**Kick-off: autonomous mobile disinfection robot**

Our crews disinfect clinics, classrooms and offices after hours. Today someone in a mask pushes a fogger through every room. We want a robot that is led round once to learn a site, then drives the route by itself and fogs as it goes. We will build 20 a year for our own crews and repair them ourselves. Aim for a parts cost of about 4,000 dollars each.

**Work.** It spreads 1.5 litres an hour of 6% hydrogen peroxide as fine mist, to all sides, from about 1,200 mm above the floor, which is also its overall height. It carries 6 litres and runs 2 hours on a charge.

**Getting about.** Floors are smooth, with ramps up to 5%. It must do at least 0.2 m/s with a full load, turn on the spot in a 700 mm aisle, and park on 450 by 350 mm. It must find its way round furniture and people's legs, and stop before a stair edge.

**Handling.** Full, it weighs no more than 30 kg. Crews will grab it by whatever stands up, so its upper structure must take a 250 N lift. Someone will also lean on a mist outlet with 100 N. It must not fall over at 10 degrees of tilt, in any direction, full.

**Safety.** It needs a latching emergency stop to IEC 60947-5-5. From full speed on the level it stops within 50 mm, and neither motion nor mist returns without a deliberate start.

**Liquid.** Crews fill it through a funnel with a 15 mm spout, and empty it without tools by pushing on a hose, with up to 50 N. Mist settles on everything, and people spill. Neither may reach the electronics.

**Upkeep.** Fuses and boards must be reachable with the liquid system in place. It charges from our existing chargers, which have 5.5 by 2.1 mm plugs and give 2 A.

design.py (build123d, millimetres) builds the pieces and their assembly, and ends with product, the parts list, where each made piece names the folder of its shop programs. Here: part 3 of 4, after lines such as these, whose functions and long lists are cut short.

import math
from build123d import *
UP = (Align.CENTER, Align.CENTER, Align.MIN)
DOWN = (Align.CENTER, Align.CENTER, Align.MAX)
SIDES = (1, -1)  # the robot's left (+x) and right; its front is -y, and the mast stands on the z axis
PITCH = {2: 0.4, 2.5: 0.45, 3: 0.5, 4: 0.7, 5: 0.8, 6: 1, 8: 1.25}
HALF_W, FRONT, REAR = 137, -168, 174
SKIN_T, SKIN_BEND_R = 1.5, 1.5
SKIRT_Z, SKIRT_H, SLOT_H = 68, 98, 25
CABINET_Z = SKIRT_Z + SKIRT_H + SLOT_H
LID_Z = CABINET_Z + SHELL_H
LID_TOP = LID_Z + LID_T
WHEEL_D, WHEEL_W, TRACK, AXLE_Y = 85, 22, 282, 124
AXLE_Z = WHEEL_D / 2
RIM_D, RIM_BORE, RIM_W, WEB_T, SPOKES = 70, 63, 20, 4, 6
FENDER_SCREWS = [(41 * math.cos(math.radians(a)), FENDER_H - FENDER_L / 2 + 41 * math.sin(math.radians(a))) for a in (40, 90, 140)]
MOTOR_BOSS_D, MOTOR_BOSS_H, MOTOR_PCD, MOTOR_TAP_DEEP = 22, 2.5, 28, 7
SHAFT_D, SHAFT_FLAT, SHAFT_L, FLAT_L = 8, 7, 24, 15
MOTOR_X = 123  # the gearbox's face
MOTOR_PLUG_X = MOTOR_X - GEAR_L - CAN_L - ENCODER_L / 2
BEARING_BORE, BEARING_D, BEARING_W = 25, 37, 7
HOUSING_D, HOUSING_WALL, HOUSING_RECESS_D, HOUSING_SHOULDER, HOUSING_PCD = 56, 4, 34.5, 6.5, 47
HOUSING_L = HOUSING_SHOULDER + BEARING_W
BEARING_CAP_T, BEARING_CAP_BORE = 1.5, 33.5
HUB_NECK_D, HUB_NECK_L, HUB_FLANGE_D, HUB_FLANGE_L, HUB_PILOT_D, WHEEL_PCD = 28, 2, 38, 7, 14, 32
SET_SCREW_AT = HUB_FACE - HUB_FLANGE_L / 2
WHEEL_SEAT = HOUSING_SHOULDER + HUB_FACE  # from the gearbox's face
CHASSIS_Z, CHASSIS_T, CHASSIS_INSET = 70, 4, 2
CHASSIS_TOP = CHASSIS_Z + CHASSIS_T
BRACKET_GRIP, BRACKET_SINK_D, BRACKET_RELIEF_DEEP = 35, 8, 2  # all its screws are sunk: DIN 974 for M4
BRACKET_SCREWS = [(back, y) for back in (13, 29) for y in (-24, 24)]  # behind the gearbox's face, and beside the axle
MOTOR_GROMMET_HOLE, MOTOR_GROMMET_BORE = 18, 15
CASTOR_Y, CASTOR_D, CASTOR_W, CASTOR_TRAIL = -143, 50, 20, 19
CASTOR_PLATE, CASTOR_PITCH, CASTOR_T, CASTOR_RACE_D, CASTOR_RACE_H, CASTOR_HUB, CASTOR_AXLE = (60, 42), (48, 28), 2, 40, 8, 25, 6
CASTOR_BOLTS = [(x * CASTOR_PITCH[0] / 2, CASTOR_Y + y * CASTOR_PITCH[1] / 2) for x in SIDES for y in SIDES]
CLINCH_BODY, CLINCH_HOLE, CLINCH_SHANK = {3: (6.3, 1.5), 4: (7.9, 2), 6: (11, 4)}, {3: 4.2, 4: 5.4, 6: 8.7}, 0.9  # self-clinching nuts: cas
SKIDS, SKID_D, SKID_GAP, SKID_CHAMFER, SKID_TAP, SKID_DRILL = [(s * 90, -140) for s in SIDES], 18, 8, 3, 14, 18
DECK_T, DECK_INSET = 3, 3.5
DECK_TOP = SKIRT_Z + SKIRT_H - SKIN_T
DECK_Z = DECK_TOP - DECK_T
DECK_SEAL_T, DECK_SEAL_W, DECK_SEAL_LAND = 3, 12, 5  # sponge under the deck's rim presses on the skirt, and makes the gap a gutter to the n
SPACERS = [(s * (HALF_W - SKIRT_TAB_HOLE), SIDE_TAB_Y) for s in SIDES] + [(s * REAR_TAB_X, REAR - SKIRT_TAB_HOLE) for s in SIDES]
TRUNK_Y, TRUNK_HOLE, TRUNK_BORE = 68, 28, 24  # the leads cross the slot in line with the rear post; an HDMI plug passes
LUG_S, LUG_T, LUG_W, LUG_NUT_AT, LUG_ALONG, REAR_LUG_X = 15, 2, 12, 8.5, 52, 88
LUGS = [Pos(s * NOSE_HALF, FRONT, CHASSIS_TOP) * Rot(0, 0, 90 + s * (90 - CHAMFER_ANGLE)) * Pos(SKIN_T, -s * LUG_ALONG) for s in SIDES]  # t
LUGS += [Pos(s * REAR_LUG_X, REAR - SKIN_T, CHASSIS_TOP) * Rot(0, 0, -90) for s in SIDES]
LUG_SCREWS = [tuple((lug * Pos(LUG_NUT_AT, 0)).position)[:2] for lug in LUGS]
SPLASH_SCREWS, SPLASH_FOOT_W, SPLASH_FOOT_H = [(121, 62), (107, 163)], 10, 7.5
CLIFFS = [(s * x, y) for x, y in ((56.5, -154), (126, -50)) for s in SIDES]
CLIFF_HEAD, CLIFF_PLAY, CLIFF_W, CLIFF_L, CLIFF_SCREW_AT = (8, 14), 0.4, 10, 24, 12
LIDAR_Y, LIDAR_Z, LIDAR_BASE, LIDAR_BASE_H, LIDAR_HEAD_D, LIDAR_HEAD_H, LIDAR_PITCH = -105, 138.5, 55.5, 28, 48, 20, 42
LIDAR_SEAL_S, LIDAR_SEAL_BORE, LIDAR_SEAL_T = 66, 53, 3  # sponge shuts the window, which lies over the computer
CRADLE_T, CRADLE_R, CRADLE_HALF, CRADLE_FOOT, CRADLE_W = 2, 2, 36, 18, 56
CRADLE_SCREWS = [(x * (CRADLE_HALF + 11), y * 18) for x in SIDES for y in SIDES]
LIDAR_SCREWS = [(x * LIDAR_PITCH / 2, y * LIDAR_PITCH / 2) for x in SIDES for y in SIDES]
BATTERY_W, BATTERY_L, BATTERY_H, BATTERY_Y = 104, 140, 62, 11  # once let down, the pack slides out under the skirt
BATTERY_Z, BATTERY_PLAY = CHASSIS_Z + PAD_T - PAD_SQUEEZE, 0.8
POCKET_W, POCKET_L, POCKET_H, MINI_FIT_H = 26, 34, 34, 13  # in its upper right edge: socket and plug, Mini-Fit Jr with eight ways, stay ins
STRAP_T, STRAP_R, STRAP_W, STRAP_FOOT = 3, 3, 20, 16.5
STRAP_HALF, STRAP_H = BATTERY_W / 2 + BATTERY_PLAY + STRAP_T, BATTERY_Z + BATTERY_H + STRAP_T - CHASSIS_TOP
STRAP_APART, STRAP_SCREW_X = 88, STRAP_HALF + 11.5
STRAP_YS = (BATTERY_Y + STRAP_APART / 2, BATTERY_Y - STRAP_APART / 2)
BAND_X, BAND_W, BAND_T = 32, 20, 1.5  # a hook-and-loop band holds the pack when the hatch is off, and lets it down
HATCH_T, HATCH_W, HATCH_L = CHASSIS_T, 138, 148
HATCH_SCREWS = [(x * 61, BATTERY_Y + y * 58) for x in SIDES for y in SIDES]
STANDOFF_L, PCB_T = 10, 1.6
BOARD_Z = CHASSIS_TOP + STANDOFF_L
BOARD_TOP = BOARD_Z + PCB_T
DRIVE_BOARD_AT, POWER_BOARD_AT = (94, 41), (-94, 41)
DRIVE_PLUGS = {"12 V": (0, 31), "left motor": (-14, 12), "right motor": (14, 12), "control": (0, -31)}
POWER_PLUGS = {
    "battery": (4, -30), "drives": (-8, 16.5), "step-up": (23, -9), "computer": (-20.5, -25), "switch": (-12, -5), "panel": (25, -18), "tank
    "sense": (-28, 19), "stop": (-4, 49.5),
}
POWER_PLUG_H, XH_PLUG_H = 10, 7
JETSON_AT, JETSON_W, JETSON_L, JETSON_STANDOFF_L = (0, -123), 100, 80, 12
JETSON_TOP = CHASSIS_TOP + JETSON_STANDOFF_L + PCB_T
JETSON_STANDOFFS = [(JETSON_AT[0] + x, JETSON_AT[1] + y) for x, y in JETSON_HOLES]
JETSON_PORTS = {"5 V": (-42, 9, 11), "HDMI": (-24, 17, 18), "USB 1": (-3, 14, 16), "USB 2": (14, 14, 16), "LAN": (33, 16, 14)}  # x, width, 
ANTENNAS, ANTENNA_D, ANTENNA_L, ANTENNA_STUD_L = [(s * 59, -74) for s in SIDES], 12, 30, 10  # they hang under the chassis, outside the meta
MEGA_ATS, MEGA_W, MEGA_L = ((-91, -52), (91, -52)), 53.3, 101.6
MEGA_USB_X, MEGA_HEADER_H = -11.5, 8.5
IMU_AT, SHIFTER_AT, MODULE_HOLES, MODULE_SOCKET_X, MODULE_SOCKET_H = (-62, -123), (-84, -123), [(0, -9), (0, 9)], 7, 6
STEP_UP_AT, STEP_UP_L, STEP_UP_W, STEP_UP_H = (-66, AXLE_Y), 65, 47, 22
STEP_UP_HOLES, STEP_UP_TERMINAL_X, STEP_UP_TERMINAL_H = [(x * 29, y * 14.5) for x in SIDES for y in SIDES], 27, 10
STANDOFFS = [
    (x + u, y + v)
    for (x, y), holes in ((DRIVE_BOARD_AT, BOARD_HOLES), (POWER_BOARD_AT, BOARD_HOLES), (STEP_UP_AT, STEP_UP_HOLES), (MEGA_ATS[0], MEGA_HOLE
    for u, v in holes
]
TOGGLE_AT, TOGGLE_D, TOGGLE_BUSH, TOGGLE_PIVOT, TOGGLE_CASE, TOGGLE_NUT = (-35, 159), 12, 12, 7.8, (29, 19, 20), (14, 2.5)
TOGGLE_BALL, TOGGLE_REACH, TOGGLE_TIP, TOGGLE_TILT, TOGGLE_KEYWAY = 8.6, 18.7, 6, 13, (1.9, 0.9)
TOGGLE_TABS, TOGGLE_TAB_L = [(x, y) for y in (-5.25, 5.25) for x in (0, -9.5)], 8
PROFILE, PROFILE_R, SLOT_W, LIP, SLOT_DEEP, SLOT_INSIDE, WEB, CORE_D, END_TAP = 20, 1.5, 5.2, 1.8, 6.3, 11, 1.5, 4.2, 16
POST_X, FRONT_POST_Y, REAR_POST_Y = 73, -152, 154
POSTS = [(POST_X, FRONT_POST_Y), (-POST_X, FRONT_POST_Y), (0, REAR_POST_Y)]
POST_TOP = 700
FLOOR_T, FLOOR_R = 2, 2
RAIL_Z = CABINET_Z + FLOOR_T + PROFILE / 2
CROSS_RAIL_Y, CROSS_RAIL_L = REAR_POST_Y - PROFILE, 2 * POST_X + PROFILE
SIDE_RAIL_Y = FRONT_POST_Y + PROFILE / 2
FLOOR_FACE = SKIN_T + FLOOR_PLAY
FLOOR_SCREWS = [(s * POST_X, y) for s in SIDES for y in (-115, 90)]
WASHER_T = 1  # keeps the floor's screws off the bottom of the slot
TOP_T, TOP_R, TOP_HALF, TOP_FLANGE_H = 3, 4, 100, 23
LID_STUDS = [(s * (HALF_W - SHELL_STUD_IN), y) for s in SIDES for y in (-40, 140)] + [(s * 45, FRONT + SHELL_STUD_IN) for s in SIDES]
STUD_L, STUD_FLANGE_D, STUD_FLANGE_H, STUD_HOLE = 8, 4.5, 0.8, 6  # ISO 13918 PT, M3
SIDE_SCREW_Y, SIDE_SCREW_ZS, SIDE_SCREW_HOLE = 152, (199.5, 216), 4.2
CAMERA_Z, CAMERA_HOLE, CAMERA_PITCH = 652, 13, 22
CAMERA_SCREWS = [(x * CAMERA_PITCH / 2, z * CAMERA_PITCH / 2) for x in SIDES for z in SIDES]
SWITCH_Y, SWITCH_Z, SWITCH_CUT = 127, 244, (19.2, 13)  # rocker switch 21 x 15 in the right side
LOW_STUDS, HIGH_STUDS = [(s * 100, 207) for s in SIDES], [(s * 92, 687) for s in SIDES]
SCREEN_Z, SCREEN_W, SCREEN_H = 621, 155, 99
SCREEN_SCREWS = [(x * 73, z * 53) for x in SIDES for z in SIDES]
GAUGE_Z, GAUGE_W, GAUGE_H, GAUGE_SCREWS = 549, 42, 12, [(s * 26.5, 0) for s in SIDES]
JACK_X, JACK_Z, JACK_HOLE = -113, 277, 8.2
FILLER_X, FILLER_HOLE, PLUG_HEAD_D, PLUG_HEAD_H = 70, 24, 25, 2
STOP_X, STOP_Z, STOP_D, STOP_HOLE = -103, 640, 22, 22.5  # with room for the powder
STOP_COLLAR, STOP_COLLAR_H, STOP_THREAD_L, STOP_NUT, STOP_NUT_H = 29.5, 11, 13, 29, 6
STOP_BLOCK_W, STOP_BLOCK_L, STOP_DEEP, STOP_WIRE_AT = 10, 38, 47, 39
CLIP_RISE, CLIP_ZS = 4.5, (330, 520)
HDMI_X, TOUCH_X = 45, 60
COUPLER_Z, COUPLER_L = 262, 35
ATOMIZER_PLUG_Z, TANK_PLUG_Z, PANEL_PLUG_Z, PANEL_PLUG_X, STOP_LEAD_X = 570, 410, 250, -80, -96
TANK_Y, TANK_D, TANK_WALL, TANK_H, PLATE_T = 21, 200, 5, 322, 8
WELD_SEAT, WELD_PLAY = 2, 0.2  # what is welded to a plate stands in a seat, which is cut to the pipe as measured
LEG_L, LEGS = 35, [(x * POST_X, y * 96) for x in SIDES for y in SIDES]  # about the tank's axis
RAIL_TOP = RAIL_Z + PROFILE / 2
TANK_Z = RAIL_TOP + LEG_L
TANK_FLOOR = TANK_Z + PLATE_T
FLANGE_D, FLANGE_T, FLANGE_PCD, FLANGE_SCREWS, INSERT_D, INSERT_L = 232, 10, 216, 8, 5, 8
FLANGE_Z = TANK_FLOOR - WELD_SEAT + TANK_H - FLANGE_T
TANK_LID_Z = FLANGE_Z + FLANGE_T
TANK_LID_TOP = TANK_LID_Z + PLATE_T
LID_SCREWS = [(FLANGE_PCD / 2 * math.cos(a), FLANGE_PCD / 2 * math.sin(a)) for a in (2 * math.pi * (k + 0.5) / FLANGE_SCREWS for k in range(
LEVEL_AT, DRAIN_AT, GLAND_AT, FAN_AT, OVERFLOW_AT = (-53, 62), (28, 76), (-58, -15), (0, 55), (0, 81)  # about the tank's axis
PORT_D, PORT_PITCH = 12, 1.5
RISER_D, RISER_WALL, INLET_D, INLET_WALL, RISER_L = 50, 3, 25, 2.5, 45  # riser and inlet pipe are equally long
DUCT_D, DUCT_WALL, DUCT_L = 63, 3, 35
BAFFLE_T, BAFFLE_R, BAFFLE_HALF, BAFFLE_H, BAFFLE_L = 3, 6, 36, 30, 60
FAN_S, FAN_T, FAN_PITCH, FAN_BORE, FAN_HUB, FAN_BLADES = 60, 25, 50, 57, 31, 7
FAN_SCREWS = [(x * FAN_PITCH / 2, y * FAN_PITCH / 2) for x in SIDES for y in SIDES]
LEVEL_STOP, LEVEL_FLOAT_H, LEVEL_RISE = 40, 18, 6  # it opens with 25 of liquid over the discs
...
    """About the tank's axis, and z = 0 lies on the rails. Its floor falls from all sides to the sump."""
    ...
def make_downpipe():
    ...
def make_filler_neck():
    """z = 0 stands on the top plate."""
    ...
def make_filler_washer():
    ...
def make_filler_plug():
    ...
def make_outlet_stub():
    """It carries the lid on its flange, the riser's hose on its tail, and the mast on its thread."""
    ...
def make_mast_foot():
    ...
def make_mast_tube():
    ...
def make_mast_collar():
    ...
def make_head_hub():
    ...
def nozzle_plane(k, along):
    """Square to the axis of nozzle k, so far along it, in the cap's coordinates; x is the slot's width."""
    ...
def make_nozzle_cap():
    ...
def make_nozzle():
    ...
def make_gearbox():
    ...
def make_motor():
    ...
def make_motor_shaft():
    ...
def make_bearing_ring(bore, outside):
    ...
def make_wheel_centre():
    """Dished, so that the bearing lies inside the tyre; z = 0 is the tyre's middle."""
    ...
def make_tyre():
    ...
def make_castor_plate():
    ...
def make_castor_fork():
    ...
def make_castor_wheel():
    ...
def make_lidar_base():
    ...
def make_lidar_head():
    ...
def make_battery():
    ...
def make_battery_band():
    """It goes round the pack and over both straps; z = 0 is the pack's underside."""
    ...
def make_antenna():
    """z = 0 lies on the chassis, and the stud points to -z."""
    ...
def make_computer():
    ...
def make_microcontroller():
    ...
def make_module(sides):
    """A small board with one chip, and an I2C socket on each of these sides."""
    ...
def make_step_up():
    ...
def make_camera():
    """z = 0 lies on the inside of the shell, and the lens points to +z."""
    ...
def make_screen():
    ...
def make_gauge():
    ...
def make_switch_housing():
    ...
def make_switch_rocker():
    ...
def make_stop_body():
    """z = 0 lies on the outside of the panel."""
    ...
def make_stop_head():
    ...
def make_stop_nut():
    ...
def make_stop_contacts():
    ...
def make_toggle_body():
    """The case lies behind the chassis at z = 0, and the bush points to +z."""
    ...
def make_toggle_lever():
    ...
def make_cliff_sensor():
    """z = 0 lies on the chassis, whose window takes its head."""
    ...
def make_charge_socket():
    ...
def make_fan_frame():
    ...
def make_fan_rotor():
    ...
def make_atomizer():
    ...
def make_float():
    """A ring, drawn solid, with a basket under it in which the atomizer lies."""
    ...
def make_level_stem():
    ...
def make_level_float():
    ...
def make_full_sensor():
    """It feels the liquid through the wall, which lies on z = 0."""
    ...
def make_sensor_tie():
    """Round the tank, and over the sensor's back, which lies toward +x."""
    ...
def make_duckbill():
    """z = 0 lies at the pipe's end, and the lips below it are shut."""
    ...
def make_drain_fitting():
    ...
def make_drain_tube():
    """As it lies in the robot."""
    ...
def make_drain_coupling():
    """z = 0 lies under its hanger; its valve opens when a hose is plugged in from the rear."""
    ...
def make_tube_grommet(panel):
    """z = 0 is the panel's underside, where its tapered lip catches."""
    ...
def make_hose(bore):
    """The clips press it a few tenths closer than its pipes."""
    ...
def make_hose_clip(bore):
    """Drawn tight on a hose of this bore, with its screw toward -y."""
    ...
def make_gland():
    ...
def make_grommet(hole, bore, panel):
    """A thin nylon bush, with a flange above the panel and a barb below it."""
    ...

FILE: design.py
def make_cable_clip():
    """It sticks on z = 0, and the cable runs along y."""
    with BuildPart() as clip:
        Box(14, 14, 1.5, align=UP)
        with BuildSketch(Plane.XZ), Locations((0, CLIP_RISE)):
            Circle(3.8)
            Circle(2.4, mode=Mode.SUBTRACT)
            Rectangle(2.6, 4, align=(Align.CENTER, Align.MIN), mode=Mode.SUBTRACT)
        extrude(amount=4, both=True)
    return clip.part


def make_coupler():
    with BuildPart() as coupler:
        Box(18, COUPLER_L, 2 * CLIP_RISE, align=UP)
        fillet(coupler.edges().filter_by(Axis.Z), 2)
    return coupler.part


def make_inline_plug(wide):
    """Socket and plug, latched together. The socket sticks on z = 0, and the leads run along y."""
    with BuildPart() as pair:
        Box(wide, COUPLER_L / 2, 2 * CLIP_RISE, align=(Align.CENTER, Align.MIN, Align.MIN))
        with Locations((0, 0, CLIP_RISE)):
            Box(wide - 2, COUPLER_L, 2 * CLIP_RISE - 2)
        with Locations((0, 0, 2 * CLIP_RISE - 1)):
            Box(4, 12, 2.5, align=UP)  # latch
    return pair.part


def make_o_ring(bore, cord):
    with BuildPart() as ring:
        Torus((bore + cord) / 2, cord / 2)
    return ring.part


# Fasteners


def make_screw(d, length, head_d, head_h, key, dome):
    with BuildPart() as screw:
        with BuildSketch(Plane.XZ):
            with BuildLine():
                Polyline((head_d / 2, head_h * dome), (head_d / 2, 0), (d / 2, 0), (d / 2, 0.12 * d - length), (0.38 * d, -length), (0, -length), (0, head_h), (0.3 * head_d, head_h))
                RadiusArc((0.3 * head_d, head_h), (head_d / 2, head_h * dome), 0.6 * head_d)
            make_face()
        revolve(axis=Axis.Z)
        with BuildSketch(Plane.XY.offset(head_h)):
            RegularPolygon(key / 2, 6, major_radius=False)
        extrude(amount=-0.6 * head_h, mode=Mode.SUBTRACT)
    return screw.part


def make_button_screw(d, length):
    head_d, head_h, key = {2.5: (4.7, 1.4, 1.5), 3: (5.7, 1.65, 2), 4: (7.6, 2.2, 2.5), 5: (9.5, 2.75, 3), 6: (10.5, 3.3, 4)}[d]
    return make_screw(d, length, head_d, head_h, key, 0.15)


def make_pan_screw(d, length):
    head_d, head_h, key = {2: (4, 1.6, 1.3), 2.9: (5.5, 2.4, 2), 4: (8, 3.1, 2.5)}[d]
    return make_screw(d, length, head_d, head_h, key, 0.45)


def make_cap_screw(d, length):
    head_d, key = {4: (7, 3)}[d]
    with BuildPart() as screw:
        Cylinder(head_d / 2, d, align=UP)
        Cylinder(d / 2, length, align=DOWN)
        chamfer(rims(screw, (head_d, d), (d, -length)), 0.1 * d)
        with BuildSketch(Plane.XY.offset(d)):
            RegularPolygon(key / 2, 6, major_radius=False)
        extrude(amount=-0.55 * d, mode=Mode.SUBTRACT)
    return screw.part


def make_set_screw(d, length):
    with BuildPart() as screw:
        Cylinder(d / 2, length, align=DOWN)
        chamfer(screw.edges().group_by(Axis.Z)[0], 0.12 * d)
        with BuildSketch():
            RegularPolygon(d / 4, 6, major_radius=False)
        extrude(amount=-d, mode=Mode.SUBTRACT)
    return screw.part


def make_nut(d, flats, high, collar=None):
    """collar: (diameter, from, to) of a flange."""
    with BuildPart() as nut:
        with BuildSketch():
            RegularPolygon(flats / 2, 6, major_radius=False)
        extrude(amount=high)
        if collar:
            with Locations((0, 0, collar[1])):
                Cylinder(collar[0] / 2, collar[2] - collar[1], align=UP)
        drill([(0, 0)], d)
    return nut.part


def make_clinch_nut(d):
    across, high = CLINCH_BODY[d]
    with BuildPart() as nut:
        Cylinder(across / 2, high, align=UP)
        Cylinder(CLINCH_HOLE[d] / 2, CLINCH_SHANK, align=DOWN)
        drill([(0, 0)], d)
    return nut.part


def make_insert(d, outside, length):
    with BuildPart() as insert:
        Cylinder(outside / 2, length, align=DOWN)
        drill([(0, 0)], d)
    return insert.part


def make_washer():
    return make_pipe(10, (10 - 5.3) / 2, WASHER_T)


def make_standoff(d, flats, length, stud, deep):
    with BuildPart() as standoff:
        with BuildSketch():
            RegularPolygon(flats / 2, 6, major_radius=False)
        extrude(amount=length)
        Cylinder(d / 2, stud, align=DOWN)
        chamfer(standoff.edges().group_by(Axis.Z)[0], 0.1 * d)
        drill([(0, 0)], d, deep, Plane.XY.offset(length))
    return standoff.part


def make_weld_stud():
    with BuildPart() as stud:
        Cylinder(STUD_FLANGE_D / 2, STUD_FLANGE_H, align=UP)
        Cylinder(1.5, STUD_L, align=UP)
        chamfer(stud.edges().group_by(Axis.Z)[-1], 0.3)
    return stud.part


def make_slot_nut():
    """z = 0 is the profile's face, and the slot runs along x."""
    half = [(2.4, 0.8 - LIP), (2.4, -LIP), (4, -LIP), (4, -LIP - 2.4), (2.7, -LIP - 3.7)]
    with BuildPart() as nut:
        with BuildSketch(Plane.YZ.offset(-4)):
            Polygon(*[(-y, z) for y, z in half], *half[::-1], align=None)
        extrude(amount=11.5)
        with Locations((5.9, 0, 1 - SLOT_DEEP)):
            Sphere(1)  # its sprung ball
        drill([(0, 0)], 5)
    return nut.part


# Placing, and the words of the product


def facing(x, y, z, way, across=None):
    """A place whose z axis points that way."""
    return Location(Plane((x, y, z), across or ((0, 1, 0) if way[0] else (1, 0, 0)), way))


def each(name, count, first=1):
    return [f"{name}-{k}" for k in range(first, first + count)]


def tapped(points, d, z0, z1, pitch=None, male=False):
    return [{"male": male, "d": d, "pitch": pitch or PITCH[d], "from": [x, y, z0], "to": [x, y, z1]} for x, y in points]


def made(folder, material, finish, **more):
    return {"folder": folder, "material": material, "finish": finish, **more}


def bought(name, material, finish, grams, **more):
    return {"bought": name, "material": material, "finish": finish, "grams": grams, **more}


def put(names, way=None, travel=None):
    return {"put": [names] if isinstance(names, str) else names, **({"from": list(way), "travel": travel} if way else {})}


def lead(d, colour, *corners, free=None):
    """A cable along straight runs, with a bend of 3.2 diameters' radius at each corner. free: an end on a moving body, to which it hangs slack."""
    points = [Vector(c) for c in corners]
    through = [(points[0], (points[1] - points[0]).normalized())]
    for a, b, c in zip(points, points[1:], points[2:]):
        come, go = (b - a).normalized(), (c - b).normalized()
        turn = math.radians(come.get_angle(go))
        back = 3.2 * d * math.tan(turn / 2)
        middle = b + (go - come).normalized() * 3.2 * d * (1 / math.cos(turn / 2) - 1)
        through += [(b - come * back, come), (middle, (come + go).normalized()), (b + go * back, go)]
    through.append((points[-1], (points[-1] - points[-2]).normalized()))
    rows = [["frame", [round(v, 2) for v in p], [round(v, 3) for v in w]] for p, w in through]
    return {"d": d, "finish": f"{colour} rubber", "through": rows + ([free] if free else [])}


def wires(colour, *corners, ends=((), ())):
    """Two single wires side by side, the second one black. ends: the corners of each after they part."""
    return [lead(1.5, shade, *[Vector(c) + Vector(apart, apart, apart) for c in corners], *end) for shade, apart, end in zip((colour, "black"), (0.6, -0.6), ends)]


if __name__ == "__main__":
    X, Y, Z, BACK_X, BACK_Y, BELOW = (1, 0, 0), (0, 1, 0), (0, 0, 1), (-1, 0, 0), (0, -1, 0), (0, 0, -1)
    axles = [facing(s * MOTOR_X, AXLE_Y, AXLE_Z, (s, 0, 0), Z) for s in SIDES]  # on each gearbox's face, with x upward
    tank = Pos(0, TANK_Y, 0)
    castor = Pos(0, CASTOR_Y, CHASSIS_Z)
    fan = tank * Pos(*FAN_AT, TANK_LID_TOP)
    level = tank * Pos(*LEVEL_AT, TANK_FLOOR)
    switch = facing(-HALF_W, SWITCH_Y, SWITCH_Z, BACK_X)
    stop = facing(STOP_X, REAR, STOP_Z, Y)
    toggle = facing(*TOGGLE_AT, CHASSIS_TOP, BELOW)
    coupling = Pos(*COUPLING_AT, COUPLING_Z)
    valve = fan * Pos(0, 0, FAN_T + VALVE_SEAT_T)  # on its seat
    splash_screws = [(s * x, y) for s in SIDES for x, y in SPLASH_SCREWS]
    sensor = tank * Pos(0, 0, TANK_FLOOR + FULL_LEVEL) * Rot(0, 0, SENSOR_ANGLE)
    plug = Pos(FILLER_X, 0, LID_TOP - NECK_SEAT)
    inside_front, inside_rear = FRONT + SKIN_T, REAR - SKIN_T
    hose_clip_zs = (HOSE_Z + HOSE_CLIP_IN, HOSE_Z + HOSE_L - HOSE_CLIP_IN)
    clips = (
        [facing(s * PROFILE / 2, REAR_POST_Y, z, (s, 0, 0)) for s in SIDES for z in CLIP_ZS]
        + [facing(x, inside_rear, z, BACK_Y) for x in (HDMI_X, TOUCH_X, PANEL_PLUG_X, STOP_LEAD_X) for z in CLIP_ZS]
        + [facing(0, inside_front, z, Y) for z in (CLIP_ZS[0] + 60, CAMERA_Z - 70)]
    )
    m3x6, m3x10, m4x8, m4x12 = make_button_screw(3, 6), make_button_screw(3, 10), make_button_screw(4, 8), make_button_screw(4, 12)
    m4x40, m5x16, m5x30, m2_5x6 = make_cap_screw(4, 40), make_button_screw(5, 16), make_button_screw(5, 30), make_button_screw(2.5, 6)
    stud, flange_nut, slot_nut = make_weld_stud(), make_nut(3, 5.5, 4, (8, 0, 1)), make_slot_nut()

    def copies(piece, places):
        return [place * piece for place in places]

    def on_axles(z, points=((0, 0),)):
        return [axle * Pos(x, y, z) for axle in axles for x, y in points]

    assembly = Compound(children=[
        Pos(0, 0, CHASSIS_Z) * make_chassis(),  # Chassis-1
        *copies(make_motor_bracket(), [Pos(s * MOTOR_X, AXLE_Y, AXLE_Z) * Rot(0, 0, 90 - 90 * s) for s in SIDES]),  # Motor bracket
        *copies(m4x40, [facing(s * (MOTOR_X - back), AXLE_Y + y, CHASSIS_Z - BRACKET_GRIP, BELOW) for s in SIDES for back, y in BRACKET_SCREWS]),  # Bracket screw
        *copies(make_gearbox(), axles),  # Gearbox
        *copies(make_motor(), axles),  # Motor
        *copies(make_motor_shaft(), axles),  # Motor shaft
        *copies(make_bearing_housing(), axles),  # Bearing housing
        *copies(m3x10, on_axles(HOUSING_WALL, circle_of(MOTOR_PCD))),  # Motor screw
        *copies(make_bearing_ring(29, BEARING_D), on_axles(HOUSING_SHOULDER)),  # Bearing outer ring
        *copies(make_bearing_ring(BEARING_BORE, 28.8), on_axles(HOUSING_SHOULDER)),  # Bearing inner ring
        *copies(make_bearing_cap(), on_axles(HOUSING_L)),  # Bearing cap
        *copies(m4x40, [place * Rot(180, 0, 0) for place in on_axles(-BRACKET_GRIP, circle_of(HOUSING_PCD))]),  # Housing screw
        *copies(m4x8, on_axles(HOUSING_L + BEARING_CAP_T, circle_of(HOUSING_PCD))),  # Cap screw
        *copies(make_wheel_hub(), on_axles(HOUSING_SHOULDER)),  # Wheel hub
        *copies(make_set_screw(4, 12), [axle * facing(SHAFT_FLAT - SHAFT_D / 2 + 12, 0, HOUSING_SHOULDER + SET_SCREW_AT, X) for axle in axles]),  # Set screw
        *copies(make_wheel_centre(), on_axles(TRACK / 2 - MOTOR_X)),  # Wheel centre
        *copies(make_tyre(), on_axles(TRACK / 2 - MOTOR_X)),  # Tyre
        *copies(m3x10, on_axles(WHEEL_SEAT + WEB_T, circle_of(WHEEL_PCD))),  # Wheel screw
        *copies(make_grommet(MOTOR_GROMMET_HOLE, MOTOR_GROMMET_BORE, CHASSIS_T), [Pos(s * MOTOR_PLUG_X, AXLE_Y, CHASSIS_Z) for s in SIDES]),  # Motor grommet
        castor * make_castor_plate(),  # Castor plate-1
        castor * make_castor_fork(),  # Castor fork-1
        facing(0, CASTOR_Y + CASTOR_TRAIL, CASTOR_D / 2, X) * make_castor_wheel(),  # Castor wheel-1
        *copies(make_button_screw(6, 12), [facing(x, y, CHASSIS_Z - CASTOR_T, BELOW) for x, y in CASTOR_BOLTS]),  # Castor screw
        *copies(make_clinch_nut(6), [Pos(x, y, CHASSIS_TOP) for x, y in CASTOR_BOLTS]),  # Castor nut
        *copies(make_skid(), [Pos(x, y, SKID_GAP) for x, y in SKIDS]),  # Skid
        *copies(m5x16, [Pos(x, y, CHASSIS_TOP) for x, y in SKIDS]),  # Skid screw
        *copies(make_antenna(), [facing(x, y, CHASSIS_Z, BELOW) for x, y in ANTENNAS]),  # Antenna
        *copies(make_nut(8, 13, 4), [Pos(x, y, CHASSIS_TOP) * Rot(0, 0, 90) for x, y in ANTENNAS]),  # Antenna nut
        *copies(make_cliff_sensor(), [Pos(x, y, CHASSIS_TOP) for x, y in CLIFFS]),  # Cliff sensor
        *copies(m3x6, [Pos(x, y + CLIFF_SCREW_AT, CHASSIS_TOP + PCB_T) for x, y in CLIFFS]),  # Cliff sensor screw
        toggle * make_toggle_body(),  # Push switch body-1
        toggle * Pos(0, 0, TOGGLE_PIVOT) * Rot(0, -TOGGLE_TILT, 0) * make_toggle_lever(),  # Push switch lever-1
        toggle * Pos(0, 0, CHASSIS_T) * make_nut(TOGGLE_D, *TOGGLE_NUT),  # Push switch nut-1
        Pos(*COUPLING_AT, CHASSIS_Z) * make_tube_grommet(CHASSIS_T),  # Chassis tube grommet-1
        coupling * make_drain_hanger(),  # Drain hanger-1

        *copies(m4x8, [coupling * facing(x, y, HANGER_H - HANGER_T, BELOW) for x, y in HANGER_SCREWS]),  # Hanger screw
        coupling * make_drain_coupling(),  # Drain coupling-1
        coupling * Pos(0, 0, HANGER_T) * make_nut(COUPLING_THREAD, 20, 5),  # Drain coupling nut-1
        Pos(0, 0, CHASSIS_Z - HATCH_T) * make_battery_hatch(),  # Battery hatch-1
        *copies(m4x8, [facing(x, y, CHASSIS_Z - HATCH_T, BELOW) for x, y in HATCH_SCREWS]),  # Hatch screw
        Pos(0, BATTERY_Y, CHASSIS_Z) * make_battery_pad(),  # Battery pad-1
        Pos(0, BATTERY_Y, BATTERY_Z) * make_battery(),  # Battery-1
        Pos(BAND_X, BATTERY_Y, BATTERY_Z) * make_battery_band(),  # Battery band-1
        *copies(make_battery_strap(), [Pos(0, y, CHASSIS_TOP) * Rot(0, 0, turn) for y, turn in zip(STRAP_YS, (0, 180))]),  # Battery strap
        *copies(m4x8, [Pos(s * STRAP_SCREW_X, y, CHASSIS_TOP + STRAP_T) for y in STRAP_YS for s in SIDES]),  # Strap screw
        *copies(make_standoff(3, 5.5, STANDOFF_L, CHASSIS_T, 6), [Pos(x, y, CHASSIS_TOP) for x, y in STANDOFFS]),  # Standoff
        Pos(*DRIVE_BOARD_AT, BOARD_Z) * make_drive_board(),  # Drive board-1
        Pos(*POWER_BOARD_AT, BOARD_Z) * make_power_board(),  # Power board-1
        *copies(make_standoff(2.5, 5, JETSON_STANDOFF_L, CHASSIS_T, 6), [Pos(x, y, CHASSIS_TOP) for x, y in JETSON_STANDOFFS]),  # Computer standoff
        Pos(*JETSON_AT, JETSON_TOP - PCB_T) * make_computer(),  # Computer-1
        *copies(m2_5x6, [Pos(x, y, JETSON_TOP) for x, y in JETSON_STANDOFFS]),  # Computer screw
        *copies(make_microcontroller(), [Pos(x, y, BOARD_Z) for x, y in MEGA_ATS]),  # Microcontroller
        Pos(*IMU_AT, BOARD_Z) * make_module([1]),  # Inertial unit-1
        Pos(*SHIFTER_AT, BOARD_Z) * make_module(SIDES),  # Level shifter-1
        *copies(m3x6, [Pos(x, y, BOARD_TOP) for x, y in STANDOFFS]),  # Board screw
        Pos(*STEP_UP_AT, BOARD_Z) * make_step_up(),  # Step-up converter-1
        *copies(make_deck_spacer(), [Pos(x, y, CHASSIS_TOP) for x, y in SPACERS]),  # Deck spacer
        *copies(m4x12, [facing(x, y, CHASSIS_Z, BELOW) for x, y in SPACERS]),  # Spacer screw
        Pos(0, 0, DECK_Z) * make_deck(),  # Deck-1
        Pos(0, 0, DECK_Z - DECK_SEAL_T) * make_deck_seal(),  # Deck seal-1
        make_left_splash_wall(),  # Left splash wall-1
        make_right_splash_wall(),  # Right splash wall-1
        *copies(make_insert(3, 4, 6), [facing(x, y, CHASSIS_TOP, BELOW) for x, y in splash_screws]),  # Splash wall insert
        *copies(m3x10, [facing(x, y, CHASSIS_Z, BELOW) for x, y in splash_screws]),  # Splash wall screw
        Pos(0, TRUNK_Y, DECK_Z) * make_grommet(TRUNK_HOLE, TRUNK_BORE, DECK_T),  # Deck grommet-1
        Pos(*TUBE_AT, DECK_Z) * make_tube_grommet(DECK_T),  # Deck tube grommet-1
        Pos(0, LIDAR_Y, DECK_Z - LIDAR_SEAL_T) * make_lidar_seal(),  # Lidar seal-1
        Pos(0, LIDAR_Y, LIDAR_Z - CRADLE_T) * make_lidar_bracket(),  # Lidar bracket-1
        Pos(0, LIDAR_Y, LIDAR_Z) * make_lidar_base(),  # Lidar base-1
        Pos(0, LIDAR_Y, LIDAR_Z + LIDAR_BASE_H) * make_lidar_head(),  # Lidar head-1
        *copies(m3x6, [facing(x, LIDAR_Y + y, LIDAR_Z - CRADLE_T, BELOW) for x, y in LIDAR_SCREWS]),  # Lidar screw
        *copies(m3x6, [facing(x, LIDAR_Y + y, DECK_Z - CRADLE_T, BELOW) for x, y in CRADLE_SCREWS]),  # Lidar bracket screw
        Pos(0, 0, SKIRT_Z) * make_skirt(),  # Skirt-1
        Pos(0, 0, SKIRT_Z) * make_skirt_back(),  # Skirt back-1
        *copies(make_skirt_lug(), LUGS),  # Skirt lug
        *copies(make_clinch_nut(4), [lug * Pos(LUG_NUT_AT, 0, LUG_T) for lug in LUGS]),  # Skirt nut
        *copies(m4x12, [facing(x, y, CHASSIS_Z, BELOW) for x, y in LUG_SCREWS]),  # Skirt screw
        *copies(make_cap_screw(4, 12), [Pos(x, y, DECK_TOP) for x, y in SPACERS]),  # Deck screw
        *copies(make_fender(), [facing(s * HALF_W, AXLE_Y, SKIRT_Z, (s, 0, 0), (0, s, 0)) for s in SIDES]),  # Fender
        *copies(make_pan_screw(2.9, 9.5), [facing(s * (HALF_W - SKIN_T), AXLE_Y + y, SKIRT_Z + z, (-s, 0, 0)) for s in SIDES for y, z in FENDER_SCREWS]),  # Fender screw
        *copies(make_post(), [Pos(x, y, CHASSIS_TOP) for x, y in POSTS]),  # Post
        *copies(m5x16, [facing(x, y, CHASSIS_Z, BELOW) for x, y in POSTS]),  # Post screw
        *copies(make_side_rail(), [facing(s * POST_X, SIDE_RAIL_Y, RAIL_Z, Y) for s in SIDES]),  # Side rail
        facing(0, CROSS_RAIL_Y, RAIL_Z, X, Z) * make_cross_rail(),  # Cross rail-1
        *copies(m5x30, [facing(s * POST_X, y + way * PROFILE / 2, RAIL_Z, (0, way, 0)) for y, way in ((FRONT_POST_Y, -1), (CROSS_RAIL_Y, 1)) for s in SIDES]),  # Rail screw
        facing(0, REAR_POST_Y + PROFILE / 2, RAIL_Z, Y) * make_button_screw(5, 25),  # Cross rail screw-1
        facing(0, CROSS_RAIL_Y + PROFILE / 2, RAIL_Z, Y) * slot_nut,  # Slot nut-1
        *copies(slot_nut, [facing(x, y, CABINET_Z + FLOOR_T, BELOW, Y) for x, y in FLOOR_SCREWS]),  # Slot nut
        *copies(slot_nut, [facing(x, TANK_Y + y, RAIL_TOP, Z, BACK_Y) for x, y in LEGS]),  # Slot nut
        Pos(0, 0, CABINET_Z) * make_cabinet_floor(),  # Cabinet floor-1
        Pos(0, TRUNK_Y, CABINET_Z) * make_grommet(TRUNK_HOLE, TRUNK_BORE, FLOOR_T),  # Floor grommet-1
        *copies(make_clinch_nut(3), [facing(s * (HALF_W - FLOOR_FACE - FLOOR_T), SIDE_SCREW_Y, z, (-s, 0, 0)) for s in SIDES for z in SIDE_SCREW_ZS]),  # Shell nut
        *copies(make_washer(), [facing(x, y, CABINET_Z, BELOW) for x, y in FLOOR_SCREWS]),  # Floor washer
        *copies(make_button_screw(5, 8), [facing(x, y, CABINET_Z - WASHER_T, BELOW) for x, y in FLOOR_SCREWS]),  # Floor screw
        *copies(make_standoff(5, 10, LEG_L, 5.5, 12), [tank * Pos(x, y, RAIL_TOP) for x, y in LEGS]),  # Tank leg
        tank * Pos(0, 0, RAIL_TOP) * make_drip_tray(),  # Drip tray-1
        Pos(*DOWNPIPE_AT, DOWNPIPE_Z) * make_downpipe(),  # Downpipe-1
        Pos(*TUBE_AT, CABINET_Z) * make_tube_grommet(FLOOR_T),  # Tube grommet-1
        Pos(*TUBE_AT, RAIL_TOP + TRAY_LIFT) * make_tube_grommet(TRAY_T),  # Tube grommet-2
        tank * Pos(0, 0, TANK_Z) * make_tank_bottom(),  # Tank bottom-1
        *copies(m5x16, [tank * Pos(x, y, TANK_FLOOR) for x, y in LEGS]),  # Tank screw
        *copies(make_guide_rod(), [tank * Pos(x, y, TANK_FLOOR - WELD_SEAT) for x, y in RODS]),  # Guide rod
        tank * Pos(*OVERFLOW_AT, OVERFLOW_Z) * make_overflow_pipe(),  # Overflow pipe-1
        tank * Pos(*OVERFLOW_AT, OVERFLOW_Z) * make_duckbill(),  # Duckbill-1
        tank * Pos(0, 0, TANK_FLOOR - WELD_SEAT) * make_tank_wall(),  # Tank wall-1
        tank * Pos(0, 0, FLANGE_Z) * make_tank_flange(),  # Tank flange-1
        *copies(make_insert(4, INSERT_D, INSERT_L), [tank * Pos(x, y, TANK_LID_Z) for x, y in LID_SCREWS]),  # Tank insert
        sensor * facing(TANK_D / 2, 0, 0, X) * make_full_sensor(),  # Full sensor-1
        sensor * make_sensor_tie(),  # Sensor tie-1
        level * make_level_stem(),  # Level switch stem-1
        level * Pos(0, 0, LEVEL_STOP) * make_level_float(),  # Level switch float-1
        level * facing(0, 0, -PLATE_T, BELOW) * make_nut(8, 13, 4),  # Level switch nut-1
        tank * Pos(*DRAIN_AT, TANK_Z) * make_drain_fitting(),  # Drain fitting-1
        make_drain_tube(),  # Drain tube-1
        tank * Pos(0, FLOAT_Y, TANK_FLOOR) * make_float(),  # Float-1
        tank * Pos(0, FLOAT_Y, TANK_FLOOR + FLOAT_T) * make_atomizer(),  # Atomizer-1
        tank * Pos(0, 0, TANK_LID_Z) * make_tank_gasket(),  # Tank gasket-1
        tank * Pos(0, 0, TANK_LID_Z) * make_tank_lid(),  # Tank lid-1
        *copies(make_button_screw(4, 16), [tank * Pos(x, y, TANK_LID_TOP) for x, y in LID_SCREWS]),  # Tank lid screw
        Pos(0, 0, TANK_LID_Z) * make_riser(),  # Riser-1
        Pos(FILLER_X, 0, TANK_LID_Z) * make_inlet_pipe(),  # Inlet pipe-1
        Pos(0, 0, HOSE_Z) * make_hose(RISER_D),  # Mist hose-1
        *copies(make_hose_clip(RISER_D), [Pos(0, 0, z) for z in hose_clip_zs]),  # Mist hose clip
        Pos(FILLER_X, 0, HOSE_Z) * make_hose(INLET_D),  # Filler hose-1
        *copies(make_hose_clip(INLET_D), [Pos(FILLER_X, 0, z) * Rot(0, 0, 180) for z in hose_clip_zs]),  # Filler hose clip
        tank * Pos(*FAN_AT, TANK_LID_Z + WELD_SEAT - DUCT_L) * make_air_duct(),  # Air duct-1
        Pos(0, 0, TANK_LID_Z + WELD_SEAT - BAFFLE_H) * make_baffle(),  # Baffle-1
        tank * Pos(*GLAND_AT, TANK_LID_TOP) * make_gland(),  # Cable gland-1
        fan * make_fan_frame(),  # Fan frame-1
        fan * make_fan_rotor(),  # Fan rotor-1
        *copies(make_pan_screw(4, 40), [valve * Pos(x, y) for x, y in FAN_SCREWS]),  # Fan screw
        valve * Pos(0, 0, -VALVE_SEAT_T) * make_valve_seat(),  # Valve seat-1
        valve * make_valve_flap(),  # Valve flap-1
        valve * Pos(0, 0, FLAP_T - FLAP_SQUEEZE) * make_valve_cover(),  # Valve cover-1
        *copies(m3x10, [valve * Pos(x, y, FLAP_T - FLAP_SQUEEZE + VALVE_LUG_H) for x, y in VALVE_SCREWS]),  # Valve screw
        Pos(0, 0, POST_TOP) * make_top_plate(),  # Top plate-1
        *copies(m5x16, [Pos(x, y, STUB_Z) for x, y in POSTS]),  # Top plate screw
        Pos(0, 0, STUB_Z) * make_outlet_stub(),  # Outlet stub-1
        Pos(0, 0, STUB_Z + STUB_SHOULDER + NOSE_GROOVE_AT + GROOVE_W / 2) * make_o_ring(RISER_D, CORD),  # Mast O-ring-1
        *copies(m4x12, [facing(x, y, POST_TOP, BELOW) for x, y in circle_of(STUB_PCD)]),  # Stub screw
        Pos(FILLER_X, 0, STUB_Z) * make_filler_neck(),  # Filler neck-1
        Pos(FILLER_X, 0, STUB_Z + NECK_SHOULDER) * make_filler_washer(),  # Filler washer-1
        facing(0, REAR, CABINET_Z, BACK_Y) * make_rear_panel(),  # Rear panel-1
        *copies(stud, [facing(x, inside_rear, z, BACK_Y) for x, z in LOW_STUDS + HIGH_STUDS]),  # Panel stud
        *copies(flange_nut, [facing(x, inside_rear - t, z, BACK_Y) for t, studs in ((FLOOR_T, LOW_STUDS), (TOP_T, HIGH_STUDS)) for x, z in studs]),  # Panel nut
        facing(0, inside_rear, SCREEN_Z, Y, BACK_X) * make_screen(),  # Screen-1
        facing(0, inside_rear, GAUGE_Z, Y, BACK_X) * make_gauge(),  # Battery gauge-1
        *copies(m2_5x6, [facing(x, REAR, z0 + z, Y) for z0, holes in ((SCREEN_Z, SCREEN_SCREWS), (GAUGE_Z, GAUGE_SCREWS)) for x, z in holes]),  # Display screw
        facing(JACK_X, REAR, JACK_Z, Y) * make_charge_socket(),  # Charge socket-1
        facing(JACK_X, inside_rear, JACK_Z, BACK_Y, Z) * make_nut(8, 13, 4),  # Charge socket nut-1
        stop * make_stop_body(),  # Emergency stop body-1
        stop * make_stop_head(),  # Emergency stop head-1
        stop * Pos(0, 0, -SKIN_T) * make_stop_nut(),  # Emergency stop nut-1
        stop * make_stop_contacts(),  # Emergency stop contacts-1
        Pos(0, 0, CABINET_Z) * make_shell(),  # Shell-1
        Pos(0, 0, LID_Z) * make_lid(),  # Lid-1
        *copies(stud, [facing(x, y, LID_Z, BELOW) for x, y in LID_STUDS]),  # Lid stud
        *copies(flange_nut, [facing(x, y, LID_Z - SKIN_T, BELOW) for x, y in LID_STUDS]),  # Lid nut
        facing(0, inside_front, CAMERA_Z, BACK_Y) * make_camera(),  # Camera-1
        facing(0, inside_front, COUPLER_Z + COUPLER_L / 2, Y) * make_coupler(),  # Camera coupler-1
        *copies(make_cable_clip(), clips),  # Cable clip
        facing(PROFILE / 2, REAR_POST_Y, ATOMIZER_PLUG_Z, X) * make_inline_plug(11),  # Atomizer plug-1
        facing(-PROFILE / 2, REAR_POST_Y, TANK_PLUG_Z, BACK_X) * make_inline_plug(16),  # Tank plug-1
        facing(PANEL_PLUG_X, inside_rear, PANEL_PLUG_Z, BACK_Y) * make_inline_plug(20),  # Panel plug-1
        *copies(make_pan_screw(2, 6), [facing(x, FRONT, CAMERA_Z + z, BACK_Y) for x, z in CAMERA_SCREWS]),  # Camera screw
        *copies(make_button_screw(3, 8), [facing(s * HALF_W, SIDE_SCREW_Y, z, (s, 0, 0)) for s in SIDES for z in SIDE_SCREW_ZS]),  # Shell screw
        switch * make_switch_housing(),  # Switch housing-1
        switch * Pos(0, 0, 1) * Rot(0, -10, 0) * make_switch_rocker(),  # Switch rocker-1
        plug * make_filler_plug(),  # Filler plug-1
        plug * Pos(0, 0, PLUG_GROOVE_AT + PLUG_GROOVE_W / 2) * make_o_ring(NECK_BORE - 2 * PLUG_CORD, PLUG_CORD),  # Plug O-ring-1
        Pos(0, 0, LID_TOP) * make_mast_foot(),  # Mast foot-1
        Pos(0, 0, MAST_Z) * make_mast_tube(),  # Mast tube-1
        Pos(0, 0, COLLAR_Z) * make_mast_collar(),  # Mast collar-1
        Pos(0, 0, HEAD_Z) * make_head_hub(),  # Head hub-1
        Pos(0, 0, CAP_Z) * make_nozzle_cap(),  # Nozzle cap-1
        *copies(make_nozzle(), [Pos(0, 0, CAP_Z) * Location(nozzle_plane(k, NOZZLE_SEAT)) for k in range(NOZZLES)]),  # Nozzle
    ])

    def drive_steps(k, s, side):
        """The bearing is pressed onto the hub by its inner ring, and the two slide into the housing."""
        out, back = (s, 0, 0), (-s, 0, 0)
        return [
            {"group": f"{side} drive", "steps": [
                put([f"Gearbox-{k}", f"Motor-{k}", f"Motor shaft-{k}"]),
                put(f"Bearing housing-{k}", out, 30),
                put(each("Motor screw", 4, 4 * k - 3), out, 35),
                put(f"Motor bracket-{k}", back, 115),
                put(each("Housing screw", 4, 4 * k - 3), back, 115),
                {"group": f"{side} hub", "steps": [put(f"Wheel hub-{k}"), put(f"Bearing cap-{k}", back, 15), put([f"Bearing outer ring-{k}", f"Bearing inner ring-{k}"], back, 15)]},
                put(f"@{side} hub", out, 25),
                put(each("Cap screw", 4, 4 * k - 3), out, 30),
                put(f"Set screw-{k}", Z, 45),
                put([f"Wheel centre-{k}", f"Tyre-{k}"], out, 30),
                put(each("Wheel screw", 4, 4 * k - 3), out, 15),
            ]},
            put(f"@{side} drive", BELOW, 40),
        ]

    def wheel_body(k):
        return [f"{name}-{k}" for name in ("Motor shaft", "Wheel hub", "Set screw", "Bearing inner ring", "Wheel centre", "Tyre")] + each("Wheel screw", 4, 4 * k - 3)

    GEAR_MOTOR = "planetary gear motor 36 mm, 12 V 20 W, 150:1, 60 rpm, 1.5 N m, Hall encoder 17 pulses"
    WHEEL = "drive wheel 85 x 22, rubber on nylon, flange bore"
    CASTOR = "swivel plate castor 50 x 20, black rubber, 70 high, 40 kg"
    LIDAR = "2D lidar 360 degrees, 10 Hz, 5 V 2 W, with its motor"
    FAN = "moisture-proof fan 60 x 60 x 25 with brushless motor, 12 V 1.8 W, 38 m3/h"
    LEVEL = "vertical float switch, reed contact 24 V 0.5 A, M8, with seal and nut"
    ROCKER = "snap-in rocker switch 21 x 15, one pole, 6 A"
    STOP = "latching mushroom emergency stop, 22 mm hole, 40 mm head, twist release, one forced-opening contact, 3 A at 24 V"
    TOGGLE = "two-pole on-off toggle switch, bush M12 x 1, 10 A at 24 V"
    SHEET, BAR, EXTRUDED, STAINLESS = "aluminium 5052-H32", "aluminium 6061-T6", "aluminium 6063-T6", "stainless steel 304"

    WHITE, WHITE_PVC, TANK_PP = "white paint", "white plastic", "light grey plastic"

    def screw(size, finish="stainless steel"):
        return {"bought": size, "material": STAINLESS, "finish": finish}

    def board_plug(board, plugs, name, high):
        return (board[0] + plugs[name][0], board[1] + plugs[name][1], BOARD_TOP + high)

    def rise(socket, z):
        """Out of an upright socket, and up to the height z."""
        return [socket, (socket[0], socket[1], z)]

    def power(name, z):
        return rise(board_plug(POWER_BOARD_AT, POWER_PLUGS, name, XH_PLUG_H if name in ("switch", "panel", "tank", "control", "sense", "stop") else POWER_PLUG_H), z)

    def driver(name, z):
        return rise(board_plug(DRIVE_BOARD_AT, DRIVE_PLUGS, name, POWER_PLUG_H if name == "12 V" else XH_PLUG_H), z)

    def motor_core(name):
        """The first way of a motor's plug."""
        x, y, z = board_plug(DRIVE_BOARD_AT, DRIVE_PLUGS, name, XH_PLUG_H)
        return (x - 6.25, y, z)

    def module(at, s, z):
        return rise((at[0] + s * MODULE_SOCKET_X, at[1], BOARD_TOP + MODULE_SOCKET_H), z)

    def port(name, high, y):
        """Out of a socket of the computer, back to y."""
        return [(JETSON_PORTS[name][0], at, JETSON_TOP + high) for at in (JETSON_AT[1] + JETSON_L / 2, y)]

    def trunk(name, low, out_x=None):
        """Up through both grommets, where seven leads lie round an eighth, and under the tray across to out_x."""
        x, y = {"atomizer": (7, 6), "tank": (-6, 5), "panel": (-8, -1), "switch": (-5, -6), "camera": (0.5, -8), "touch": (6.5, -4), "stop": (-1, 9), "HDMI": (1, 1)}[name]
        return [(x, TRUNK_Y + y, low), (x, TRUNK_Y + y, under_tray)] + ([(out_x, TRUNK_Y + y, under_tray)] if out_x else [])

    def plug_end(x, y, z, end, to):
        """Out of the upper (1) or lower (-1) end of an in-line plug."""
        return rise((x, y, z + end * COUPLER_L / 2), to)

    def to_screen(x, z):
        """Up the rear panel through its clips, and into the screen's sockets."""
        return [(x, panel_y, z), (x, panel_y, GAUGE_Z - 10), (x, inside_rear - 10, GAUGE_Z + 16), (x, inside_rear - 10, SCREEN_Z - 36)]

    gland_x, gland_y = GLAND_AT[0], TANK_Y + GLAND_AT[1]
    level_x, level_y = LEVEL_AT[0], TANK_Y + LEVEL_AT[1]
    sensor_x, sensor_y, sensor_z = (sensor * Pos(TANK_D / 2 + SENSOR_H / 2, 0, -SENSOR_D / 2)).position
    header_z, jetson_header_z, over_pack, under_tray = BOARD_TOP + MEGA_HEADER_H, JETSON_TOP + MEGA_HEADER_H, CHASSIS_TOP + STRAP_H + 4, RAIL_TOP + 3.5
    battery_socket = (POCKET_W / 2 - BATTERY_W / 2, BATTERY_Y, BATTERY_Z + BATTERY_H - POCKET_H + MINI_FIT_H)
    step_up_in, step_up_out = [(STEP_UP_AT[0] + STEP_UP_TERMINAL_X, STEP_UP_AT[1] + y, BOARD_TOP + STEP_UP_TERMINAL_H) for y in (-5, 5)]
    mega_usb_x = MEGA_ATS[1][0] + MEGA_USB_X
    toggle_tabs = [tuple((toggle * Pos(x, y, -TOGGLE_CASE[2] - TOGGLE_TAB_L)).position) for x, y in TOGGLE_TABS]
    stop_y = REAR - STOP_WIRE_AT
    front_y, panel_y, post_x = inside_front + CLIP_RISE, inside_rear - CLIP_RISE, PROFILE / 2 + CLIP_RISE  # where the clips hold their leads

    product = {
        "name": "Autonomous mobile disinfection robot",
        "yearly": 20,
        "pieces": {
            "Chassis": made("chassis", "mild steel S235", "zinc steel"),
            "Motor bracket": made("motor_bracket", "mild steel S235", "zinc steel"),
            "Skid": made("skid", "HDPE", "black plastic"),
            "Bearing housing": made("bearing_housing", "free-cutting steel 11SMnPb30", "zinc steel"),
            "Bearing cap": made("bearing_cap", STAINLESS, "stainless steel"),
            "Wheel hub": made("wheel_hub", BAR, "aluminium"),
            "Battery hatch": made("battery_hatch", "mild steel S235", "zinc steel"),
            "Battery pad": made("battery_pad", "foam", "black rubber"),  # closed-cell EPDM
            "Battery strap": made("battery_strap", SHEET, "aluminium"),
            "Drive board": made("drive_board", "FR4", "green"),
            "Power board": made("power_board", "FR4", "green"),
            "Deck spacer": made("deck_spacer", BAR, "aluminium"),
            "Deck": made("deck", SHEET, "#26282b paint"),
            "Deck seal": made("deck_seal", "foam", "black rubber"),  # closed-cell EPDM
            "Left splash wall": made("left_splash_wall", "PA12", "#26282b paint"),
            "Right splash wall": made("right_splash_wall", "PA12", "#26282b paint"),
            "Drain hanger": made("drain_hanger", STAINLESS, "stainless steel"),
            "Lidar seal": made("lidar_seal", "foam", "black rubber"),  # closed-cell EPDM
            "Lidar bracket": made("lidar_bracket", SHEET, "aluminium"),
            "Skirt": made("skirt", SHEET, WHITE),
            "Skirt back": made("skirt_back", SHEET, WHITE),
            "Skirt lug": made("skirt_lug", EXTRUDED, WHITE),
            "Fender": made("fender", "PA12", WHITE),
            "Post": made("post", EXTRUDED, "aluminium"),
            "Side rail": made("side_rail", EXTRUDED, "aluminium"),
            "Cross rail": made("cross_rail", EXTRUDED, "aluminium"),
            "Cabinet floor": made("cabinet_floor", SHEET, "aluminium"),
            "Top plate": made("top_plate", SHEET, "aluminium"),
            "Shell": made("shell", SHEET, WHITE),
            "Rear panel": made("rear_panel", SHEET, WHITE),
            "Lid": made("lid", SHEET, WHITE),
            "Tank bottom": made("tank_bottom", "PP", TANK_PP),
            "Guide rod": made("guide_rod", "PP", TANK_PP),
            "Overflow pipe": made("overflow_pipe", "PP", TANK_PP),
            "Tank wall": made("tank_wall", "PP", TANK_PP),
            "Tank flange": made("tank_flange", "PP", TANK_PP),
            "Tank gasket": made("tank_gasket", "foam", "#b5482f rubber"),  # closed-cell silicone sponge
            "Tank lid": made("tank_lid", "PP", TANK_PP),
            "Riser": made("riser", "PP", TANK_PP),
            "Inlet pipe": made("inlet_pipe", "PP", TANK_PP),
            "Air duct": made("air_duct", "PP", TANK_PP),
            "Baffle": made("baffle", "PP", TANK_PP),
            "Valve seat": made("valve_seat", "PP", TANK_PP),
            "Valve flap": made("valve_flap", "silicone", "#b5482f rubber"),
            "Valve cover": made("valve_cover", "PA12", "#26282b paint"),
            "Drip tray": made("drip_tray", "PA12", "#26282b paint"),
            "Downpipe": made("downpipe", "PVC", "dark grey plastic"),
            "Filler neck": made("filler_neck", "PVC", "dark grey plastic"),
            "Filler washer": made("filler_washer", "foam", "#b5482f rubber"),  # closed-cell silicone sponge
            "Filler plug": made("filler_plug", "HDPE", "black plastic"),
            "Outlet stub": made("outlet_stub", "PVC", "dark grey plastic", threads=tapped([(0, 0)], MAST_THREAD, STUB_THREAD_FROM, STUB_SHOULDER, MAST_PITCH, True)),
            "Mast foot": made("mast_foot", "PVC", WHITE_PVC, threads=tapped([(0, 0)], MAST_THREAD, 0, FOOT_THREAD_L, MAST_PITCH)),
            "Mast tube": made("mast_tube", "PVC", WHITE_PVC),
            "Mast collar": made("mast_collar", "PVC", WHITE_PVC),
            "Head hub": made("head_hub", "PVC", WHITE_PVC),
            "Nozzle cap": made("nozzle_cap", "PA12", WHITE),
            "Nozzle": made("nozzle", "PA12", WHITE),
            "Gearbox": bought(GEAR_MOTOR, "steel and zinc", "steel", 195, threads=tapped(circle_of(MOTOR_PCD), 3, 0, -MOTOR_TAP_DEEP)),
            "Motor": bought(GEAR_MOTOR, "zinc steel", "grey zinc steel", 200),
            "Motor shaft": bought(GEAR_MOTOR, "steel C45", "steel", 13),
            "Bearing outer ring": {"bought": "BEARING 6805"},
            "Bearing inner ring": {"bought": "BEARING 6805"},
            "Wheel centre": bought(WHEEL, "PA6-GF30", "black plastic", 32),
            "Tyre": bought(WHEEL, "rubber", "#3a3d40 rubber", 46),
            "Castor plate": bought(CASTOR, "zinc steel", "zinc steel", 86),
            "Castor fork": bought(CASTOR, "zinc steel", "zinc steel", 93),
            "Castor wheel": bought(CASTOR, "rubber", "black rubber", 33),
            "Battery": bought("lithium battery pack 300 Wh with protection and thermistor, outputs 5.1 V 4 A, 12 V 8 A, and 24 V 6 A straight from the cells", "ABS", "#24457a plastic", 1900),
            "Battery band": bought("hook-and-loop strap 20 x 600 with buckle", "PA6", "black plastic", 8, flexible=True),
            "Antenna": bought("stub antenna 2.4 and 5 GHz, M8 x 1 stud, with lead and U.FL plug", "ABS", "black plastic", 10, threads=tapped([(0, 0)], 8, 0, -ANTENNA_STUD_L, 1, True)),
            "Antenna nut": {"bought": "ISO4035 M8x1"},
            "Computer": bought("Jetson Nano developer kit with heat sink and Wi-Fi, 5 V 10 W", "FR4", "black", 140),
            "Microcontroller": bought("Arduino Mega 2560 board, 5 V 0.5 W", "FR4", "#0f7c86 plastic", 37),
            "Inertial unit": bought("nine-axis inertial sensor module, I2C, 3.3 V", "FR4", "blue plastic", 4),
            "Level shifter": bought("I2C level shifter module, 3.3 V to 5 V", "FR4", "blue plastic", 4),
            "Step-up converter": bought("adjustable step-up converter module 150 W with heat sinks, 24 V in, set to 34 V 3 A", "FR4", "aluminium", 65),
            "Lidar base": bought(LIDAR, "PC", "black plastic", 70, threads=tapped(LIDAR_SCREWS, 3, 0, 6)),
            "Lidar head": bought(LIDAR, "PC", "dark grey plastic", 35),
            "Camera": bought("USB camera module, 5 V 1 W", "ABS", "black plastic", 15, threads=tapped(CAMERA_SCREWS, 2, 0, -6)),
            "Screen": bought("7 inch HDMI touch screen, 5 V 2.5 W by its USB lead", "glass", "#15171a plastic", 240, threads=tapped(SCREEN_SCREWS, 2.5, 0, -6.5)),
            "Battery gauge": bought("battery level indicator, 24 V 0.1 W", "ABS", "#15171a plastic", 12, threads=tapped(GAUGE_SCREWS, 2.5, 0, -6.5)),
            "Charge socket": bought("DC panel socket 5.5 x 2.1, M8 x 1, 30 V 3 A, with break contact", "PA6", "black plastic", 3, threads=tapped([(0, 0)], 8, 0, -8, 1, True)),
            "Charge socket nut": {"bought": "ISO4035 M8x1"},
            "Switch housing": bought(ROCKER, "pa66", "black plastic", 3),
            "Switch rocker": bought(ROCKER, "pa66", "black plastic", 1),
            "Emergency stop body": bought(STOP, "PA6", "black plastic", 14, threads=tapped([(0, 0)], STOP_D, 0, -STOP_THREAD_L, 1.5, True)),
            "Emergency stop head": bought(STOP, "PA6", "red plastic", 14),
            "Emergency stop nut": bought(STOP, "PA6", "grey plastic", 4, threads=tapped([(0, 0)], STOP_D, 0, -STOP_NUT_H, 1.5)),
            "Emergency stop contacts": bought(STOP, "PA6", "grey plastic", 17),
            "Push switch body": bought(TOGGLE, "brass and bakelite", "nickel plated", 23, threads=tapped([(0, 0)], TOGGLE_D, 0, TOGGLE_BUSH, 1, True)),
            "Push switch lever": bought(TOGGLE, "brass", "chrome", 5.5),
            "Push switch nut": bought(TOGGLE, "brass", "nickel plated", 1.5, threads=tapped([(0, 0)], TOGGLE_D, 0, TOGGLE_NUT[1], 1)),
            "Cliff sensor": bought("infrared distance switch module, 20 to 100 mm, 400 readings a second, 5 V 5 mA", "ABS", "black plastic", 2),
            "Fan frame": bought(FAN, "PBT-GF30", "black plastic", 40),
            "Fan rotor": bought(FAN, "PBT-GF30", "dark grey plastic", 26),
            "Atomizer": bought("ultrasonic atomizer, three discs, potted, 34 V 100 W, 1500 mL/h, working depth 25 to 70 mm, with dry-run cut-out", "stainless steel 316", "stainless steel", 520),
            "Float": bought("ring float with basket for a three-disc atomizer", "HDPE", "black plastic", 120),
            "Level switch stem": bought(LEVEL, "PP", "white plastic", 6, threads=tapped([(0, 0)], 8, -PLATE_T + 2, -PLATE_T - 7, male=True)),
            "Level switch float": bought(LEVEL, "PP", "white plastic", 4),
            "Level switch nut": bought("plastic nut M8", "PP", "white plastic", 1, threads=tapped([(0, 0)], 8, 0, 4)),
            "Full sensor": bought("capacitive level sensor for the outside of a plastic tank, 5 V 5 mA", "ABS", "black plastic", 18),
            "Sensor tie": bought("cable tie 7.6 x 750, nylon", "PA6", "white plastic", 8, flexible=True),
            "Duckbill": bought("silicone duckbill valve for 20 mm pipe, opens at 5 mbar", "silicone", "black rubber", 4),
            "Drain fitting": bought("push-in fitting M12 x 1.5, 8 mm tube, straight, FKM seals", "PP", "white plastic", 4, threads=tapped([(0, 0)], PORT_D, 0, PLATE_T, PORT_PITCH, True)),
            "Drain tube": bought("polyethylene tube 8 x 1.25, black, least bend radius 23", "LDPE", "black plastic", 5, flexible=True),
            "Drain coupling": bought(
                "self-sealing bulkhead coupling, elbow, M16 x 1.5, push-in for 8 mm tube, FKM seals", "PP", "white plastic", 8, threads=tapped([(0, 0)], COUPLING_THREAD, 0, COUPLING_SHANK, PORT_PITCH, True)
            ),
            "Drain coupling nut": bought("plastic lock nut M16 x 1.5", "PP", "white plastic", 1, threads=tapped([(0, 0)], COUPLING_THREAD, 0, 5, PORT_PITCH)),
            **{name: bought(f"push-in sealing grommet for 8 mm tube, 12 mm hole, {panel} mm panel", "rubber EPDM", "black rubber", 1, flexible=True) for name, panel in (("Tube grommet", FLOOR_T), ("Deck tube grommet", DECK_T), ("Chassis tube grommet", CHASSIS_T))},
            **{name: bought(f"silicone hose {bore} x {HOSE_WALL}, {HOSE_L} long", "silicone", "#b5482f rubber", grams) for name, bore, grams in (("Mist hose", RISER_D, 78), ("Filler hose", INLET_D, 42))},
            **{name: bought(f"worm-drive hose clip {size} x 9, DIN 3017, stainless", STAINLESS, "stainless steel", grams) for name, size, grams in (("Mist hose clip", "40-60", 21), ("Filler hose clip", "25-40", 18))},
            "Tank insert": {"bought": f"INSERT M4x{INSERT_L}"},
            "Splash wall insert": {"bought": "INSERT M3x6"},
            "Cable gland": {"bought": "GLAND M12"},
            "Mast O-ring": {"bought": f"ORING {RISER_D}x{CORD}", "material": "rubber FKM"},
            "Plug O-ring": {"bought": f"ORING {NECK_BORE - 2 * PLUG_CORD:g}x{PLUG_CORD}", "material": "silicone"},
            "Motor grommet": bought("nylon snap bushing 18 x 15, 4 mm panel", "PA6", "black plastic", 1, flexible=True),
            "Deck grommet": bought("nylon snap bushing 28 x 24, 3 mm panel", "PA6", "black plastic", 1, flexible=True),
            "Floor grommet": bought("nylon snap bushing 28 x 24, 2 mm panel", "PA6", "black plastic", 1, flexible=True),
            "Cable clip": bought("self-adhesive nylon cable clip, 3 to 5 mm", "PA6", "white plastic", 0.6),
            **{name: bought(f"keyed in-line plug and socket, {ways} ways, 5 A, with adhesive pad", "PA6", "black plastic", 4) for name, ways in (("Atomizer plug", 2), ("Panel plug", 8), ("Tank plug", 6))},
            "Camera coupler": bought("USB inline coupler with adhesive pad", "ABS", "black plastic", 8),
            **{
                name: bought(f"brass board standoff M{d} x {length} + {CHASSIS_T}, male-female", "brass", "brass", 2, threads=tapped([(0, 0)], d, 0, -CHASSIS_T, male=True) + tapped([(0, 0)], d, length, length - 6))
                for name, d, length in (("Standoff", 3, STANDOFF_L), ("Computer standoff", 2.5, JETSON_STANDOFF_L))
            },
            "Floor washer": screw("ISO7089 M5"),
            "Tank leg": bought("male-female hexagon standoff M5 x 35 + 5.5, 10 across flats, stainless", STAINLESS, "stainless steel", 22, threads=tapped([(0, 0)], 5, 0, -5.5, male=True) + tapped([(0, 0)], 5, LEG_L, LEG_L - 12)),
            "Slot nut": bought("slot nut M5 for 20 mm profile, with sprung ball", "mild steel", "zinc steel", 2.2, threads=tapped([(0, 0)], 5, 0.8 - LIP, -LIP - 3.7)),
